We sell hydraulic fittings to people who build and repair farm, building and workshop machines. They keep asking for a simple way to run two attachments off one pump line, so I'd like us to make a three-way ball valve with a hand lever: oil in at one port, out at one of two others. The line that isn't chosen must get no oil, because a cylinder there could creep. People will switch with the pump running, so it must never block the pump on the way across. It also has to stay where it's left.

Relief valves on these machines go up to 350 bar, with flows up to 20 l/min. All three ports are female G3/8 to ISO 228, for fittings with threads up to 12 mm long that seal on 24 mm bonded washers. The valve just hangs in the pipework, any way up, and the fitter must be able to hold it with ordinary spanners. Keep the two outlets within 80 mm, face to face. The handle may reach 120 mm from its pivot and 70 mm above the pipe line. Hose fittings are up to 35 mm across, and I want 20 mm above them for gloved knuckles. Switching at full pressure should take no more than 150 N. Without a bracket the pipes carry it, so keep it under 700 g.

It lives outdoors in rain and mud, with oil from -20 to 80 °C. We expect to sell 20,000 a year. It's a mid-priced product: not the cheapest on the shelf, but nobody pays extra for looks.

# The design

**What 350 bar and a running pump ask for**

Pressure overshoots a relief valve for a moment, so I size everything for 400 bar, or 40 MPa. The other load is the hand. If 150 N is allowed for switching, the lever can arrive at its end stop with 150 N still on it.

At 20 l/min a 10 mm bore gives 4.2 m/s (333 cm³/s over 78.5 mm²). An 8 mm bore would give 6.6 m/s, too fast for a pressure line, so the bore is 10 mm throughout.

**Getting the ball into the block**

The simplest body has its G3/8 threads cut straight into the block. But the ball must then pass a 14.95 mm thread. Two 10 mm bores at right angles in a ball that small leave only 6 degrees of surface between their mouths, which is nothing to seal on. A 22 mm ball leaves 36 degrees, or 6.9 mm.

So the ports go into three screwed adapters, and the ball enters through an adapter's hole. That fixes the adapter thread at M24 x 1.5, whose 22.5 mm core passes the ball. The adapters' threaded ends clear each other by about 0.3 mm inside the block, which leaves 5.8 mm of full thread on each. All three port faces end up 36 mm from the stem axis.

**An L-shaped passage and only two seats**

The ball has two bores meeting at 90 degrees. A quarter turn joins the inlet to one outlet or the other, and the blank side covers the outlet left over.

Each bore mouth spans 27 degrees either side of its axis, and so does each seat opening. At mid travel the bores stand 45 degrees off the outlets, so each outlet is still open by a 1.7 mm wide lens of about 7 mm². The pump always has a way out.

A third seat at the inlet would add friction and seal nothing useful. Without it, inlet pressure fills the cavity and pushes the ball onto the shut outlet's seat.

**A floating ball**

A ball on its own bearings would turn more easily, but it needs a lower bearing in a floor only 4.75 mm thick, and seats on springs. I let the ball float on the stem's tang, with 0.4 mm of play in its slot, and check the hand force:

- Pressure on a seal circle of about 13.6 mm gives 5.8 kN, or 7.4 kN square to the sloping seat. At friction 0.1 and a 10 mm arm that is 7.4 Nm.
- The stem is pushed up by 40 MPa on a 12 mm circle, or 4.5 kN. At 0.1 and 7.5 mm that is 3.4 Nm.

With the stem seal that makes about 11 Nm. The lever's ball is 99 mm out, so the hand needs about 110 N.

**Seats that seal at low pressure too**

The seats are acetal rings pressed into cups in the end adapters. The adapters stop metal to metal on the block, so lengths alone set the squeeze: 0.085 mm on each seat. The hollow has a 12 mm radius against the ball's 11, so the ball meets the inner lip first. The back is dished 0.18 mm so that the lip can spring.

At full pressure the hollow carries at least 52 MPa (5.8 kN on 111 mm²), near what acetal stands unsupported. The cup therefore encloses the seat's whole length.

**A stem that cannot blow out**

A stem fitted from above would need a nut to hold 4.5 kN. Fitted from inside, its 18 mm collar cannot pass the 12 mm bore. An acetal washer between collar and block carries 36 MPa.

The price is length. The stem must pass the M24 thread upright, so only 4.55 mm of its square drives the lever. At 15 Nm that puts about 157 MPa on the zinc socket.

**Stops, lever and knuckles**

A plate on the stem's square has its rim cut away over a quarter turn plus the width of a 4 mm pin. The pin stands 10.5 mm from the axis and takes 1.4 kN from a full hand. The plate's hole sees about 355 MPa, so the plate is hardened.

The lever cranks up at 45 degrees, then runs out nearly level. The grip's underside is about 43 mm above the pipe line, which leaves 25 mm over a 35 mm fitting. The arm sees about 110 MPa in bending next to the hub, half of what the zinc alloy yields at.

The lever's socket is broached 45 degrees round, so the lever leans from the inlet towards the open outlet in both positions. With the socket square to the arm, the lever would lie over the open outlet in one position and over the inlet in the other, and a wrong guess moves the wrong attachment.

One corner of the turned socket points at the slot cored in the hub's nose. A 13 mm nose would leave 2.4 mm of wall there. At 14.5 mm, with the slot moved out as far, it leaves 3.9 mm, about what the corners beside it have. A full hand pulls on each corner's wall with about 1.0 kN. Over the 4.55 mm that drives, that averages about 56 MPa, before the corner bends and concentrates it. That peak has still to be worked out, and the lever tested at -20 °C, where zinc is brittle.

**Materials and processes at 20,000 a year**

- **Body:** pressure drives its top and bottom apart with 48 kN (40 MPa on about 1190 mm²), against about 400 mm² of wall at mid height. That averages about 120 MPa and reaches about 200 MPa in the posts between the ports, before their edges concentrate it. I use toughened 42CrMo4, sawn from bar, bored and tapped on a lathe, then milled on top. A forging would still need every one of those cuts. The threads need tap run-out beyond the adapters' ends.
- **Adapters:** C45 hexagon bar, turned. The bar supplies the spanner flats: 26.9 mm at the ends, 30 mm at the centre. Oil pushes each one out with 19 kN, so they are greased and tightened to 110 Nm, which clamps with about 30 kN (110 Nm over 0.15 x 24 mm).
- **Ball and stem:** toughened 42CrMo4, turned and milled. The ball is ground and hard chromed.
- **Seats and thrust washer:** turned from acetal rod.
- **Stop plate and the washer under the lever screw:** stamped C45, hardened. This asks for rounded corners and webs no thinner than the sheet.
- **Lever:** die cast zinc, which forms hub, crank and ball in one shot. It needs 2 degrees of draft and cored thick spots. The socket is broached.

The steel parts we make are zinc plated, except the chromed ball, and the lever is powder coated. The bought stop pin and snap ring have no plating.

**Bought parts**

Three NBR O-rings 21.2 x 1.8 for the adapters, one 9.5 x 1.5 with a PTFE back-up ring for the stem, the hardened stop pin, a snap ring, an M4 x 10 pan-head screw and its spring washer.

**Order of assembly**

1. Press the pin into the body.
2. Put the thrust washer, O-ring and back-up ring on the stem, bring it in through a port and push it up its bore.
3. Slide the ball sideways onto the tang.
4. Press the seats into the end adapters, add the O-rings and tighten both, then the centre adapter.
5. Fit the stop plate, snap ring, lever, washers and screw. The square lets the lever go on four ways; the right one keeps it on the inlet's side at both stops.

**Check against the brief**

- **350 bar:** sized for 400, but not yet shown. The peak stress at the edges of the body's posts has to be worked out against fatigue, then proved by pressure and impulse tests.
- **20 l/min:** met, 4.2 m/s.
- **No oil to the unchosen line:** missed as it stands. With the lever at a stop, the seal is to be tested, and it holds only while that line is at lower pressure than the inlet; a loaded cylinder there can push oil back. During the switch itself both lines get oil. Either way a raised load could come down on someone, so each cylinder that carries one needs a load-holding valve on its own port, opening only to lower that cylinder. Before release our instructions must demand it and say how to pilot it, and it adds to what the user pays. The piloting has still to be worked out: if two cylinders share their other line, lowering one would open both valves, and a cylinder with a single line has no second one to pilot from. The model includes neither these valves nor the instructions for them. Such valves also let oil in freely, so a switch can still nudge the unchosen cylinder. We must ask the buyer whether it may; if not, the crossing needs a way to tank.
- **Pump never blocked:** met, both outlets are open at mid travel, by about 14 mm² in all, where 20 l/min loses about 6 bar.
- **Stays where left:** to be tested. I estimate at least 1 Nm of friction, against under 0.1 Nm from the lever's weight.
- **G3/8 ports:** met, 14 mm of full thread and a flat face 26.4 mm across or more.
- **Any way up, ordinary spanners:** met, with 27 and 30 mm spanners.
- **Outlets within 80 mm:** met, 72 mm.
- **Handle:** met, 107 mm reach, 60 mm above the pipe line, 25 mm for knuckles.
- **Hand force 150 N:** about 110 N by estimate; to be tested, as tight seats add to it.
- **Under 700 g:** met, about 610 g.
- **Weather, and oil at -20 to 80 °C:** to be tested; the unplated stop pin and snap ring would rust in the rain, so both must change to stainless grades, the pin's hardened.
- **Mid price:** not costed.

Weak spots still open:

- Seat life in hot oil is unknown, and the lip's edge will bed in. At 80 °C acetal keeps about half its strength, less than the 52 MPa asks, and the cup leaves the bore side open. A stronger plastic, such as PEEK, has to be worked out and tested hot.
- The squeeze must stay within 0.05 mm, so body length and cup depth need gauging. Seat, ball and heat use up some of that too, so the tolerances have to be worked out together.
- A full hand on the stop puts about 650 MPa on the mouth of the pin's hole, close to the body's yield of about 750. The press fit adds to it, so a thicker pin, with the plate cut to suit, must be worked out before release.

design.py (build123d, millimetres) builds the pieces and their assembly, and ends with product, the parts list, where each made piece names the folder of its shop programs. Its other words: bodies: what moves as one, the first standing still; joins: how the copies of a body hold; joints: a tree, each at 0 in the pose drawn; holds_by: the pair that keeps a setting, or hand, or load; flexible: thin and springy; stops: copies that meet at the end of a range; order: each copy with the way it comes from, and how far; show: about six seconds of the product at work; stands: false if it is held, hung or bolted down; mounted: what a wall, door or bench holds; yearly: how many are made in a year; spec: the ratings, loads, sizes and flows of such a product; turn: leaves its place by turning.

FILE: design.py
"""Three-way hydraulic ball valve: block body, G3/8 ports, DN10 L bore, 400 bar."""
from math import asin, degrees, radians, sqrt, tan

from build123d import *


# Body. Heights are counted from the port axis.
AXIS_Z = 16
BODY_L, BODY_FRONT, BODY_BACK, BODY_TOP = 42, 20, 18, 20
EDGE, TUMBLED_R = 0.3, 0.2  # broken edges
BORE = 10  # DN10
DRILL_POINT = 140  # carbide drills
SPIGOT_D, SPIGOT_PITCH, SPIGOT_L = 24, 1.5, 9.3  # ISO 261 M24 x 1.5, greased and tightened to 110 N m
CAVITY_D = SPIGOT_D - SPIGOT_PITCH  # the ball and the upright stem pass through it
BODY_TAP_L = 12
GLAND_D, GLAND_L = 24.5, 2.5  # plain mouth for the adapter's O-ring
LEAD_L, LEAD_ANGLE = 1.3, 20  # ISO 3601-2 lead-in, wider than the fitted ring
LEAD = LEAD_L * tan(radians(LEAD_ANGLE))
STEM_BORE, POCKET_D, POCKET_TOP = 12, 18.3, 12.5  # the pocket rings the thrust washer
STEM_LEAD_L, STEM_LEAD_ANGLE = 1.7, 14  # lead-in for the stem's O-ring
STEM_LEAD = STEM_LEAD_L * tan(radians(STEM_LEAD_ANGLE))
PIN_D, PIN_X = 4, -10.5
PIN_L, PIN_DEPTH = 6, 3.9  # DIN 6325 4 m6 x 6, hardened
PIN_HOLE_D, PIN_LEAD = PIN_D - 0.01, 0.15  # reamed; the m6 pin and the zinc each add 0.01 to the press fit
PIN_DRILL_D, PIN_DRILL_L = 3.8, PIN_DEPTH + 0.5  # its flat floor leaves over 3 of wall to the oil

# Adapters
END_AF, END_HEX_L = 26.9, 15  # the stock size that a 27 spanner takes
CENTRE_AF, CENTRE_HEX_L = 30, 16
HEX_CHAMFER, HEX_INSET = 30, 0.25
RIGHT_CLOCK, LEFT_CLOCK, CENTRE_CLOCK = -8, -15, 4  # where the hexagons come to rest when tight
PORT_D, PORT_PITCH, PORT_L = 16.66, 1.337, 14  # ISO 228 G3/8 female port
PORT_TAP_L = PORT_L + 2  # the lead of a bottoming tap lies beyond the full thread
PORT_CORE_D, PORT_CORE_L, PORT_MOUTH_D = 15.25, 18.1, 17.2  # countersink narrowed to lie inside a G3/8 bonded seal's lip
NECK_D, SPIGOT_CHAMFER = 21.7, 1  # thread relief, also the O-ring's groove
CUP_D, CUP_X = 20.5, 8  # the end adapter's cup encloses the whole seat
ADAPTER_RING = (21.2, 1.8)  # bore and cord

# Ball and seats
BALL_D, BALL_OVERRUN = 22, 3.5  # each bore runs past the centre
BALL_MOUTH = sqrt(BALL_D**2 - BORE**2) / 2
SLOT_W, SLOT_FLOOR, BALL_TOP = 4, 7.5, 9.75  # the slot lies outside the seats' track; the crown is flat
SEAT_D, SEAT_T, SEAT_PRESS = 18, 4, 0.04  # pressed into its cup before the adapter goes in
SEAT_BACK = CUP_X + SEAT_T
HOLLOW_R, SEAT_DISH = 12, 0.18  # the ball meets the lip first, and the dished back lets the lip spring
SEAT_SQUEEZE, CHROME_UM = 0.04, 40  # on the bare ball; with its chrome the lip gives 0.085 and may stray by 0.05
HOLLOW_Z = SEAT_BACK - BALL_MOUTH + SEAT_SQUEEZE + sqrt(HOLLOW_R**2 - BORE**2 / 4)  # its centre, from the seat's back

# Stem
JOURNAL_D = STEM_BORE - 0.08  # leaves 0.05 when both are plated
END_PLAY = 0.25  # under the tang and under the stop plate
TANG_W, TANG_Z = SLOT_W - 0.4, SLOT_FLOOR + END_PLAY  # the play lets the ball float
COLLAR_D, COLLAR_Z, COLLAR_CHAMFER = 18, BALL_TOP + END_PLAY, 1.5  # the chamfer clears the cups
THRUST_T, THRUST_BORE = 0.5, 12.2  # thin and wide, against cold flow
COLLAR_TOP = POCKET_TOP - THRUST_T
GROOVE_D, GROOVE_Z, GROOVE_W = 9.6, 15.5, 3.15
STEM_RING, BACKUP_T = (9.5, 1.5), 1
SOCKET, SOCKET_R = 9, 0.5  # 9 mm drive square
SQUARE, SQUARE_Z = SOCKET - 0.1, BODY_TOP + END_PLAY
STEM_TOP = 28.3
STEM_TAP_L, STEM_DRILL_L = 7, 9
SNAP_D, SNAP_WIRE, SNAP_GAP, SNAP_GROOVE_R = 12, 1, 3, 0.6  # DIN 7993 A12

# Stop plate
PLATE_D, PLATE_CUT_D, PLATE_T = 22.5, 16.2, 2
PLATE_HOLE, PLATE_HOLE_R = SQUARE + 0.2, 0.8  # its backlash makes up for the tang's
PLATE_ROOT_R, PLATE_CORNER_R = 2.3, 0.4  # the shoulders cradle the pin
PLATE_TOP = SQUARE_Z + PLATE_T
SNAP_Z = PLATE_TOP + SNAP_WIRE / 2

# Lever. Its origin is the middle of the hub.
LEVER_CLOCK = -45  # at both stops it leans from the inlet towards the open outlet
DRAFT = 2
HUB_D, HUB_H, HUB_EDGE_R = 20.5, 8.5, 0.8
NOSE_W, NOSE_L, NOSE_R, NOSE_BLEND = 14, 14.5, 3, 5
RIM_D, RIM_H, RECESS_D, RECESS_H = 16.5, 0.5, 13.7, 1.2  # bears on the plate round the snap ring
ARM_W, ARM_TIP_W, CRANK_T, GRIP_T, ARM_EDGE_R = 12, 8.5, 5.5, 4.5, 1.2
NECK_L, CRANK_L, CRANK_ANGLE, GRIP_L, GRIP_ANGLE = 15, 25.5, 45, 66.5, 6
BEND_R, BLEND_R = 5, 0.6
KNOB_D = 16
KNOB_CORE_D, KNOB_CORE_TOP, CORE_DRAFT = 7, 4, 3  # cored from below
NOSE_CORE_X, NOSE_CORE_L, NOSE_CORE_W, NOSE_CORE_TOP = -11, 8, 1.6, -0.5  # cored from below, 3.9 from the socket's corner
KNEE = Vector(NECK_L, 0, 0)
ELBOW = KNEE + Vector(CRANK_L, 0, 0).rotate(Axis.Y, -CRANK_ANGLE)
GRIP_WAY = Vector(1, 0, 0).rotate(Axis.Y, -GRIP_ANGLE)
KNOB = ELBOW + GRIP_WAY * GRIP_L
HUB_Z = PLATE_TOP + RIM_H + HUB_H / 2

# Lever fastening
WASHER_D, WASHER_BORE, WASHER_T = 13.5, 4.3, 1.2
LOCK_D, LOCK_BORE, LOCK_T = 7, 4.1, 1.2  # DIN 7980 M4
SPLIT_GAP, SPLIT_ANGLE = 0.2, 30  # slanting cut in spring washer and back-up ring
SCREW_D, SCREW_PITCH, SCREW_L = 4, 0.7, 10  # M4 x 10
HEAD_D, HEAD_H, HEAD_SIDE, HEAD_R = 7, 2.6, 1.5, 0.8  # JIS B 1111 pan head
CROSS_L, CROSS_W, CROSS_DEPTH, CROSS_SLOPE, CROSS_CLOCK = 4.2, 0.9, 2, 55, 20
WASHER_Z = HUB_Z + HUB_H / 2


def drilled(d, depth):
    """Half section of a drilled hole's end, as (radius, height) below a face."""
    return [(d / 2, -depth), (0, -depth - d / 2 / tan(radians(DRILL_POINT / 2)))]


def turned(*points):
    """A solid of revolution about Z from its half section, as (radius, height)."""
    with BuildPart() as solid:
        with BuildSketch(Plane.XZ):
            Polygon(*points, align=None)
        revolve(axis=Axis.Z)
    return solid.part


RIGHT_FACE = Plane((BODY_L / 2, 0, 0), x_dir=(0, 1, 0), z_dir=(1, 0, 0))
LEFT_FACE = Plane((-BODY_L / 2, 0, 0), x_dir=(0, -1, 0), z_dir=(-1, 0, 0))
FRONT_FACE = Plane((0, -BODY_FRONT, 0), x_dir=(1, 0, 0), z_dir=(0, -1, 0))
PORT_FACES = (RIGHT_FACE, LEFT_FACE, FRONT_FACE)


def make_body():
    mouth = turned((0, 0), (GLAND_D / 2 + LEAD, 0), (GLAND_D / 2, -LEAD_L), (GLAND_D / 2, -GLAND_L),
                   (SPIGOT_D / 2, -GLAND_L), (SPIGOT_D / 2, -BODY_TAP_L), (0, -BODY_TAP_L))
    stem_bore = turned((0, 0), (POCKET_D / 2, 0), (POCKET_D / 2, POCKET_TOP), (STEM_BORE / 2 + STEM_LEAD, POCKET_TOP),
                       (STEM_BORE / 2, POCKET_TOP + STEM_LEAD_L), (STEM_BORE / 2, BODY_TOP), (0, BODY_TOP))
    pin_hole = turned((0, 0), (PIN_HOLE_D / 2 + PIN_LEAD, 0), (PIN_HOLE_D / 2, -PIN_LEAD), (PIN_HOLE_D / 2, -PIN_DEPTH),
                      (PIN_DRILL_D / 2, -PIN_DEPTH), (PIN_DRILL_D / 2, -PIN_DRILL_L), (0, -PIN_DRILL_L))
    with BuildPart() as body:
        with Locations((0, -BODY_FRONT, -AXIS_Z)):
            Box(BODY_L, BODY_FRONT + BODY_BACK, AXIS_Z + BODY_TOP, align=(Align.CENTER, Align.MIN, Align.MIN))
        fillet(body.edges(), TUMBLED_R)
        for face, depth in ((RIGHT_FACE, BODY_L), (FRONT_FACE, BODY_FRONT)):
            with BuildSketch(face):
                Circle(CAVITY_D / 2)
            extrude(amount=-depth, mode=Mode.SUBTRACT)
        with Locations(*PORT_FACES):
            add(mouth, mode=Mode.SUBTRACT)
        add(stem_bore, mode=Mode.SUBTRACT)
        with Locations((PIN_X, 0, BODY_TOP)):
            add(pin_hole, mode=Mode.SUBTRACT)
    return body.part


def adapter(af, length):
    """Hexagon with its port above z = 0, threaded spigot below."""
    face_r, spigot_r = af / 2 - HEX_INSET, SPIGOT_D / 2
    crown = turned((0, 0), (af, 0), (af, length - (af - face_r) * tan(radians(HEX_CHAMFER))), (face_r, length), (0, length))
    spigot = turned((0, 0), (NECK_D / 2, 0), (NECK_D / 2, -GLAND_L), (spigot_r, -GLAND_L),
                    (spigot_r, SPIGOT_CHAMFER - SPIGOT_L), (spigot_r - SPIGOT_CHAMFER, -SPIGOT_L), (0, -SPIGOT_L))
    port = turned((0, 0), (PORT_MOUTH_D / 2, 0), (PORT_D / 2, (PORT_D - PORT_MOUTH_D) / 2), (PORT_D / 2, -PORT_TAP_L),
                  (PORT_CORE_D / 2, -PORT_TAP_L), *drilled(PORT_CORE_D, PORT_CORE_L))
    with BuildPart() as piece:
        with BuildSketch():
            RegularPolygon(af / 2, 6, major_radius=False)
        extrude(amount=length)
        add(crown, mode=Mode.INTERSECT)
        add(spigot)
        with Locations((0, 0, length)):
            add(port, mode=Mode.SUBTRACT)
        Hole(BORE / 2)
    return piece.part


def make_centre_adapter():
    return adapter(CENTRE_AF, CENTRE_HEX_L)


def make_end_adapter():
    plain = adapter(END_AF, END_HEX_L)
    cup_face = Plane.XY.offset(CUP_X - BODY_L / 2)
    with BuildPart() as piece:
        add(plain)
        with BuildSketch(cup_face):
            Circle(CUP_D / 2)
        extrude(amount=BODY_L / 2 - CUP_X - SPIGOT_L)
        with BuildSketch(cup_face):
            Circle(SEAT_D / 2)
        extrude(amount=SEAT_T, mode=Mode.SUBTRACT)
        Hole(BORE / 2)
        chamfer(piece.edges().group_by(Axis.Z)[0], EDGE)
    return piece.part


def make_ball():
    passage = turned((0, BALL_D / 2), (BORE / 2 + EDGE, BALL_D / 2), (BORE / 2 + EDGE, BALL_MOUTH),
                     (BORE / 2, BALL_MOUTH - EDGE), *drilled(BORE, BALL_OVERRUN))
    with BuildPart() as ball:
        Sphere(BALL_D / 2, rotation=(0, 0, 135))
        with Locations(Plane.YZ, Plane.XZ):
            add(passage, mode=Mode.SUBTRACT)
        split(bisect_by=Plane.XY.offset(BALL_TOP), keep=Keep.BOTTOM)
        with BuildSketch(Plane.XY.offset(SLOT_FLOOR)):
            Rectangle(BALL_D, SLOT_W)
        extrude(amount=BALL_D / 2, mode=Mode.SUBTRACT)
    return ball.part


def make_seat():
    r = (SEAT_D + SEAT_PRESS) / 2
    ring = turned((BORE / 2, SEAT_DISH), (r - EDGE, 0), (r, EDGE), (r, SEAT_T - EDGE), (r - EDGE, SEAT_T), (BORE / 2, SEAT_T))
    with BuildPart() as seat:
        add(ring)
        with Locations((0, 0, HOLLOW_Z)):
            Sphere(HOLLOW_R, mode=Mode.SUBTRACT)
    return seat.part


def make_stem():
    r, collar_r, core_d = JOURNAL_D / 2, COLLAR_D / 2, SCREW_D - SCREW_PITCH
    blank = turned((0, TANG_Z), (r, TANG_Z), (r, COLLAR_Z), (collar_r - COLLAR_CHAMFER, COLLAR_Z),
                   (collar_r, COLLAR_Z + COLLAR_CHAMFER), (collar_r, COLLAR_TOP), (r, COLLAR_TOP),
                   (r, STEM_TOP - EDGE), (r - EDGE, STEM_TOP), (0, STEM_TOP))
    tapped = turned((0, 0), (SCREW_D / 2, 0), (SCREW_D / 2, -STEM_TAP_L), (core_d / 2, -STEM_TAP_L), *drilled(core_d, STEM_DRILL_L))
    with BuildPart() as stem:
        add(blank)
        with BuildSketch(Plane.XZ):
            with Locations((GROOVE_D / 2, GROOVE_Z)):
                Rectangle(r, GROOVE_W, align=Align.MIN)
            with Locations(((SNAP_D - SNAP_WIRE) / 2 + SNAP_GROOVE_R, SNAP_Z)):
                Circle(SNAP_GROOVE_R)
        revolve(axis=Axis.Z, mode=Mode.SUBTRACT)
        with BuildSketch(Plane.XY.offset(SQUARE_Z)):
            Circle(collar_r)
            Rectangle(SQUARE, SQUARE, mode=Mode.SUBTRACT)
        extrude(amount=STEM_TOP - SQUARE_Z, mode=Mode.SUBTRACT)
        with BuildSketch(Plane.XY.offset(TANG_Z)):
            Circle(COLLAR_D)
            Rectangle(COLLAR_D, TANG_W, mode=Mode.SUBTRACT)
        extrude(amount=COLLAR_Z - TANG_Z, mode=Mode.SUBTRACT)
        with Locations((0, 0, STEM_TOP)):
            add(tapped, mode=Mode.SUBTRACT)
    return stem.part


def make_stop_plate():
    with BuildPart() as plate:
        with BuildSketch() as outline:
            Circle(PLATE_D / 2)
            with Locations((PIN_D / 2, PIN_D / 2)):  # a quarter of the rim, and the pin's width, is cut away
                Rectangle(PLATE_D, PLATE_D, align=Align.MAX, mode=Mode.SUBTRACT)
            Circle(PLATE_CUT_D / 2)
            for end, radius in ((0, PLATE_ROOT_R), (-1, PLATE_CORNER_R)):
                shoulders = outline.edges().filter_by(GeomType.LINE)
                fillet(shoulders.vertices().group_by(SortBy.DISTANCE)[end], radius)
            RectangleRounded(PLATE_HOLE, PLATE_HOLE, PLATE_HOLE_R, mode=Mode.SUBTRACT)
        extrude(amount=PLATE_T)
    return plate.part


def drafted(width, height, radius):
    """A rounded rectangle whose sides lean in by the draft, both ways from the parting."""
    wide, top = width / 2, height / 2
    narrow = wide - top * tan(radians(DRAFT))
    with BuildSketch() as section:
        Polygon((wide, 0), (narrow, top), (-narrow, top), (-wide, 0), (-narrow, -top), (narrow, -top), align=None)
        fillet(section.vertices().group_by(Axis.Y)[1], height)
        fillet(section.vertices().filter_by(lambda v: abs(v.Y) > top / 2), radius)
    return section.sketch


def lever_hub():
    side = drafted(2 * HUB_D, HUB_H, NOSE_R)
    with BuildPart() as hub:
        with BuildSketch() as plan:
            Circle(HUB_D / 2)
            Rectangle(HUB_D, NOSE_W, align=(Align.MAX, Align.CENTER))
            fillet(plan.vertices().group_by(Axis.X)[1], NOSE_BLEND)
        extrude(amount=HUB_H, taper=DRAFT)
        with BuildSketch(Plane.XZ):
            with Locations((HUB_D - NOSE_L, 0)):
                add(side)
        extrude(amount=HUB_D, both=True, mode=Mode.INTERSECT)
        flanks = hub.faces().filter_by(lambda f: abs(f.center().Y) > NOSE_W / 4 or f.geom_type == GeomType.CONE)
        crown = hub.faces() - flanks - hub.faces().sort_by(Axis.Z)[:1]
        fillet([edge for edge in crown.edges() if edge in flanks.edges()], HUB_EDGE_R)
        mirror(about=Plane.XY)
    return hub.part


def lever_casting():
    """The lever without its socket."""
    hub = lever_hub()
    crank, root, tip = (drafted(*size, ARM_EDGE_R) for size in ((ARM_W, CRANK_T), (ARM_W, GRIP_T), (ARM_TIP_W, GRIP_T)))
    with BuildLine() as spine:
        FilletPolyline((0, 0, 0), KNEE, ELBOW, KNOB, radius=BEND_R)
    *rise, bend, grip = spine.wire().order_edges()
    across = [Plane(edge @ end, x_dir=(0, 1, 0), z_dir=edge % end) for edge, end in ((bend, 0), (grip, 0), (grip, 1))]
    with BuildPart() as lever:
        with BuildSketch(Plane.YZ):
            add(crank)
        sweep(path=Wire(rise))
        sweep([across[0] * crank, across[1] * root], path=bend, multisection=True)
        loft([across[1] * root, across[2] * tip], ruled=True)
        add(hub)
        fillet(lever.edges(Select.NEW), BLEND_R)
        with Locations(KNOB):
            Sphere(KNOB_D / 2)
        fillet(lever.edges(Select.NEW), BLEND_R)
        with BuildSketch(Plane(KNOB + (0, 0, KNOB_CORE_TOP), z_dir=(0, 0, -1))):
            Circle(KNOB_CORE_D / 2)
        extrude(amount=KNOB_D, taper=-CORE_DRAFT, mode=Mode.SUBTRACT)
        fillet(lever.edges(Select.LAST).filter_by(GeomType.CIRCLE).group_by(Axis.Z)[0], BLEND_R)
        with BuildSketch(Plane((NOSE_CORE_X, 0, NOSE_CORE_TOP), x_dir=(0, 1, 0), z_dir=(0, 0, -1))):
            SlotOverall(NOSE_CORE_L, NOSE_CORE_W)
        extrude(amount=HUB_H, taper=-CORE_DRAFT, mode=Mode.SUBTRACT)
        with BuildSketch(Plane((0, 0, -HUB_H / 2), z_dir=(0, 0, -1))):
            Circle(RIM_D / 2)
        extrude(amount=RIM_H, taper=CORE_DRAFT)
        with BuildSketch(Plane.XY.offset(-HUB_H / 2 - RIM_H)):
            Circle(RECESS_D / 2)
        extrude(amount=RECESS_H, taper=CORE_DRAFT, mode=Mode.SUBTRACT)
    return lever.part


def make_lever():
    casting = lever_casting()
    with BuildPart() as lever:
        add(casting)
        with BuildSketch():
            RectangleRounded(SOCKET, SOCKET, SOCKET_R, rotation=-LEVER_CLOCK)
        extrude(amount=HUB_H, both=True, mode=Mode.SUBTRACT)
    return lever.part


def flat_ring(outside, bore, thickness):
    with BuildPart() as ring:
        with BuildSketch():
            Circle(outside / 2)
            Circle(bore / 2, mode=Mode.SUBTRACT)
        extrude(amount=thickness)
    return ring.part


def make_thrust_washer():
    return flat_ring(COLLAR_D, THRUST_BORE, THRUST_T)


def make_top_washer():
    return flat_ring(WASHER_D, WASHER_BORE, WASHER_T)


def split_ring(outside, bore, thickness):
    closed = flat_ring(outside, bore, thickness)
    with BuildPart() as ring:
        add(closed)
        with Locations((0, outside / 2, thickness / 2)):
            Box(SPLIT_GAP, outside / 2, 4 * thickness, rotation=(0, SPLIT_ANGLE, 0), mode=Mode.SUBTRACT)
    return ring.part


def make_backup_ring():
    return split_ring(STEM_BORE, GROOVE_D, BACKUP_T)


def make_spring_washer():
    return split_ring(LOCK_D, LOCK_BORE, LOCK_T)


def make_o_ring(bore, cord):  # 90 Shore A; drawn round, though its gland squeezes it by about a fifth
    with BuildPart() as ring:
        Torus((bore + cord) / 2, cord / 2)
    return ring.part


def make_snap_ring():
    gap = degrees(2 * asin(SNAP_GAP / SNAP_D))
    with BuildPart() as ring:
        Torus(SNAP_D / 2, SNAP_WIRE / 2, major_angle=360 - gap, rotation=(0, 0, gap / 2))
    return ring.part


def make_stop_pin():
    with BuildPart() as pin:
        Cylinder(PIN_D / 2, PIN_L, align=(Align.CENTER, Align.CENTER, Align.MIN))
        chamfer(pin.edges().sort_by(Axis.Z)[0], EDGE)
        fillet(pin.edges().sort_by(Axis.Z)[-1], EDGE)
    return pin.part


def make_screw():
    with BuildPart() as screw:
        with BuildSketch(Plane.XZ) as head:
            with BuildLine():
                Polyline((0, HEAD_H), (0, 0), (HEAD_D / 2, 0), (HEAD_D / 2, HEAD_SIDE))
                TangentArc((0, HEAD_H), (HEAD_D / 2, HEAD_SIDE), tangent=(1, 0))
            make_face()
            fillet(head.vertices().sort_by(Axis.Y)[-2], HEAD_R)
        revolve(axis=Axis.Z)
        Cylinder(SCREW_D / 2, SCREW_L, align=(Align.CENTER, Align.CENTER, Align.MAX))
        chamfer(screw.edges().sort_by(Axis.Z)[0], EDGE)
        with BuildSketch(Plane.XZ, Plane.YZ):
            with Locations((0, HEAD_H)):
                Trapezoid(CROSS_L, CROSS_DEPTH, CROSS_SLOPE, rotation=180, align=(Align.CENTER, Align.MIN))
        extrude(amount=CROSS_W / 2, both=True, mode=Mode.SUBTRACT)
    return screw.part


if __name__ == "__main__":
    axis = Location((0, 0, AXIS_Z))
    right, left, front = (axis * face.location for face in PORT_FACES)
    end_adapter, seat, adapter_ring = make_end_adapter(), make_seat(), make_o_ring(*ADAPTER_RING)
    assembly = Compound(children=[
        axis * make_body(),  # Body-1
        right * Rot(Z=RIGHT_CLOCK) * end_adapter,  # End adapter-1
        left * Rot(Z=LEFT_CLOCK) * end_adapter,  # End adapter-2
        front * Rot(Z=CENTRE_CLOCK) * make_centre_adapter(),  # Centre adapter-1
        *[port * Pos(Z=-GLAND_L / 2) * adapter_ring for port in (right, left, front)],  # Adapter O-ring
        *[axis * Rot(Y=way) * Pos(Z=-SEAT_BACK) * seat for way in (-90, 90)],  # Seat
        axis * make_ball(),  # Ball-1
        axis * make_stem(),  # Stem-1
        axis * Pos(Z=COLLAR_TOP) * make_thrust_washer(),  # Thrust washer-1
        axis * Pos(Z=GROOVE_Z + (GROOVE_W - BACKUP_T) / 2) * make_o_ring(*STEM_RING),  # Stem O-ring-1
        axis * Pos(Z=GROOVE_Z + GROOVE_W - BACKUP_T) * make_backup_ring(),  # Back-up ring-1
        axis * Pos(PIN_X, 0, BODY_TOP - PIN_DEPTH) * make_stop_pin(),  # Stop pin-1
        axis * Pos(Z=SQUARE_Z) * make_stop_plate(),  # Stop plate-1
        axis * Pos(Z=SNAP_Z) * make_snap_ring(),  # Snap ring-1
        axis * Pos(Z=HUB_Z) * Rot(Z=LEVER_CLOCK) * make_lever(),  # Lever-1
        axis * Pos(Z=WASHER_Z) * make_top_washer(),  # Top washer-1
        axis * Pos(Z=WASHER_Z + WASHER_T) * make_spring_washer(),  # Spring washer-1
        axis * Pos(Z=WASHER_Z + WASHER_T + LOCK_T) * Rot(Z=CROSS_CLOCK) * make_screw(),  # Screw-1
    ])

STEEL, TOUGH_STEEL = "steel C45", "alloy steel 42CrMo4"  # the second is bought toughened, at 30 HRC
BALL_CENTRE = [0, 0, AXIS_Z]
END_X, CENTRE_Y = BODY_L / 2 + END_HEX_L, BODY_FRONT + CENTRE_HEX_L
STEM_DROP = COLLAR_Z + COLLAR_CHAMFER + sqrt(CAVITY_D**2 - COLLAR_D**2) / 2 - 0.15  # collar and square then clear the through bore
RATED_BAR = 400


def thread(male, d, pitch, face, start, end):
    return {"male": male, "d": d, "pitch": pitch, "from": list(face.offset(start).origin), "to": list(face.offset(end).origin)}


def adapter_threads(length):
    return [thread(True, SPIGOT_D, SPIGOT_PITCH, Plane.XY, -GLAND_L, -SPIGOT_L),
            thread(False, PORT_D, PORT_PITCH, Plane.XY, length, length - PORT_L)]


def put(copy, way, travel=30):
    return {"put": [copy], "from": way, "travel": travel}


def sealed(copy, way, *seals):
    steps = [{"put": [copy]}, *[put(seal, [-v for v in way]) for seal in seals]]
    return [{"group": f"sealed {copy}", "steps": steps}, put(f"@sealed {copy}", way)]


def flow(side, opened, shut):
    return {"of": "mineral oil", "bar": RATED_BAR, "bore": BORE, "in": [0, PORT_L / 2 - CENTRE_Y, AXIS_Z],
            "out": [side * (END_X - PORT_L / 2), 0, AXIS_Z], "open": {"turn": opened}, "shut": {"turn": shut}}


ABOVE, RIGHT, LEFT, FRONT = [0, 0, 1], [1, 0, 0], [-1, 0, 0], [0, -1, 0]
product = {
    "name": "3-way hydraulic ball valve G3/8, L bore, with lever",
    "yearly": 20000,
    "pieces": {
        "Body": {"folder": "body", "material": TOUGH_STEEL, "finish": "zinc steel",
                 "threads": [thread(False, SPIGOT_D, SPIGOT_PITCH, face, -GLAND_L, -BODY_TAP_L) for face in PORT_FACES]},
        "End adapter": {"folder": "end_adapter", "material": STEEL, "finish": "zinc steel", "threads": adapter_threads(END_HEX_L)},
        "Centre adapter": {"folder": "centre_adapter", "material": STEEL, "finish": "zinc steel", "threads": adapter_threads(CENTRE_HEX_L)},
        "Ball": {"folder": "ball", "material": TOUGH_STEEL, "finish": "chrome"},
        "Seat": {"folder": "seat", "material": "acetal (POM)", "finish": "white plastic"},
        "Stem": {"folder": "stem", "material": TOUGH_STEEL, "finish": "zinc steel",
                 "threads": [thread(False, SCREW_D, SCREW_PITCH, Plane.XY, STEM_TOP, STEM_TOP - STEM_TAP_L)]},
        "Thrust washer": {"folder": "thrust_washer", "material": "acetal (POM)", "finish": "white plastic"},
        "Stop plate": {"folder": "stop_plate", "material": STEEL, "finish": "zinc steel"},
        "Lever": {"folder": "lever", "material": "zinc", "finish": "#cf0a2c paint"},  # alloy ZP5 under a powder coat
        "Top washer": {"folder": "top_washer", "material": STEEL, "finish": "zinc steel"},
        "Adapter O-ring": {"bought": "ORING 21.2x1.8", "material": "rubber NBR", "finish": "black rubber"},
        "Stem O-ring": {"bought": "ORING 9.5x1.5", "material": "rubber NBR", "finish": "black rubber"},
        "Back-up ring": {"bought": "back-up ring, scarf cut, 9.6 x 12 x 1", "material": "PTFE",
                         "finish": "white plastic", "grams": 0.1, "flexible": True},
        "Stop pin": {"bought": "hardened dowel pin 4 m6 x 6, steel, DIN 6325", "material": "hardened steel, 60 HRC",
                     "finish": "ground steel", "grams": 0.6},
        "Snap ring": {"bought": "round wire snap ring DIN 7993 A12, on a shaft 12, wire 1", "material": "spring steel",
                      "finish": "steel, oiled", "grams": 0.21, "flexible": True},
        "Spring washer": {"bought": "spring lock washer M4, DIN 7980, square section, 4.1 x 7 x 1.2", "material": "zinc steel",
                          "finish": "zinc steel", "grams": 0.19},
        "Screw": {"bought": "cross-recessed pan head screw JIS B 1111 M4 x 10", "material": "zinc steel", "finish": "zinc steel",
                  "grams": 1.4, "threads": [thread(True, SCREW_D, SCREW_PITCH, Plane.XY, 0, -SCREW_L)]},
    },
    # The ball floats on the tang and lags it by 2 degrees; thrust washer and stem rings may slip on either face
    "bodies": {"housing": ["Body-1"],
               "rotor": ["Stem-1", "Ball-1", "Thrust washer-1", "Stem O-ring-1", "Back-up ring-1", "Stop plate-1", "Snap ring-1",
                         "Lever-1", "Top washer-1", "Spring washer-1", "Screw-1"]},
    "joins": [["Stop pin-1", "Body-1", "press"], ["Seat-1", "End adapter-1", "press"], ["Seat-2", "End adapter-2", "press"]],
    "joints": [{"name": "turn", "type": "hinge", "on": "housing", "moves": "rotor", "at": BALL_CENTRE, "axis": [0, 0, -1],
                "range": [0, 90], "holds_by": ["Seat-1", "Ball-1"]}],  # 0: centre port to the right; 90: to the left
    "stops": [{"joint": "turn", "at": end, "between": ["Stop plate-1", "Stop pin-1"]} for end in (0, 90)],
    "order": [  # adapters and screw are turned in, and the rings spread over their shafts, not pushed straight
        {"put": ["Body-1"]},
        put("Stop pin-1", ABOVE),
        {"group": "stem", "steps": [{"put": ["Stem-1"]}, *[put(c, ABOVE) for c in ("Thrust washer-1", "Stem O-ring-1", "Back-up ring-1")]]},
        {"put": ["@stem"], "path": [[0, 0, -STEM_DROP], [BODY_L, 0, 0]]},
        put("Ball-1", RIGHT, BODY_L),
        *sealed("End adapter-1", RIGHT, "Seat-1", "Adapter O-ring-1"),
        *sealed("End adapter-2", LEFT, "Seat-2", "Adapter O-ring-2"),
        *sealed("Centre adapter-1", FRONT, "Adapter O-ring-3"),
        *[put(c, ABOVE) for c in ("Stop plate-1", "Snap ring-1", "Lever-1", "Top washer-1", "Spring washer-1", "Screw-1")],
    ],
    "show": [{"move": {"turn": 90}, "seconds": 2.5}, {"move": {"turn": 90}, "seconds": 1}, {"move": {"turn": 0}, "seconds": 2.5}],
    "stands": False,
    "mounted": ["End adapter-1", "End adapter-2", "Centre adapter-1"],  # it hangs in the pipework
    "spec": {
        "size": [114, 96, 76],
        "grams": 610,
        "mates": [[copy, "G3/8 port"] for copy in ("End adapter-1", "End adapter-2", "Centre adapter-1")],
        "flows": [flow(1, 0, 90), flow(-1, 90, 0)],
        "work": [{"drive": "turn", "by": "hand", "out": "turn", "travel": 90, "newtons": 11000}],  # N mm to switch at rated pressure
        "loads": [{"in": "Body-1", "bar": RATED_BAR}, {"joint": "turn", "newtons": 150}],  # a full hand against the stop
    },
}
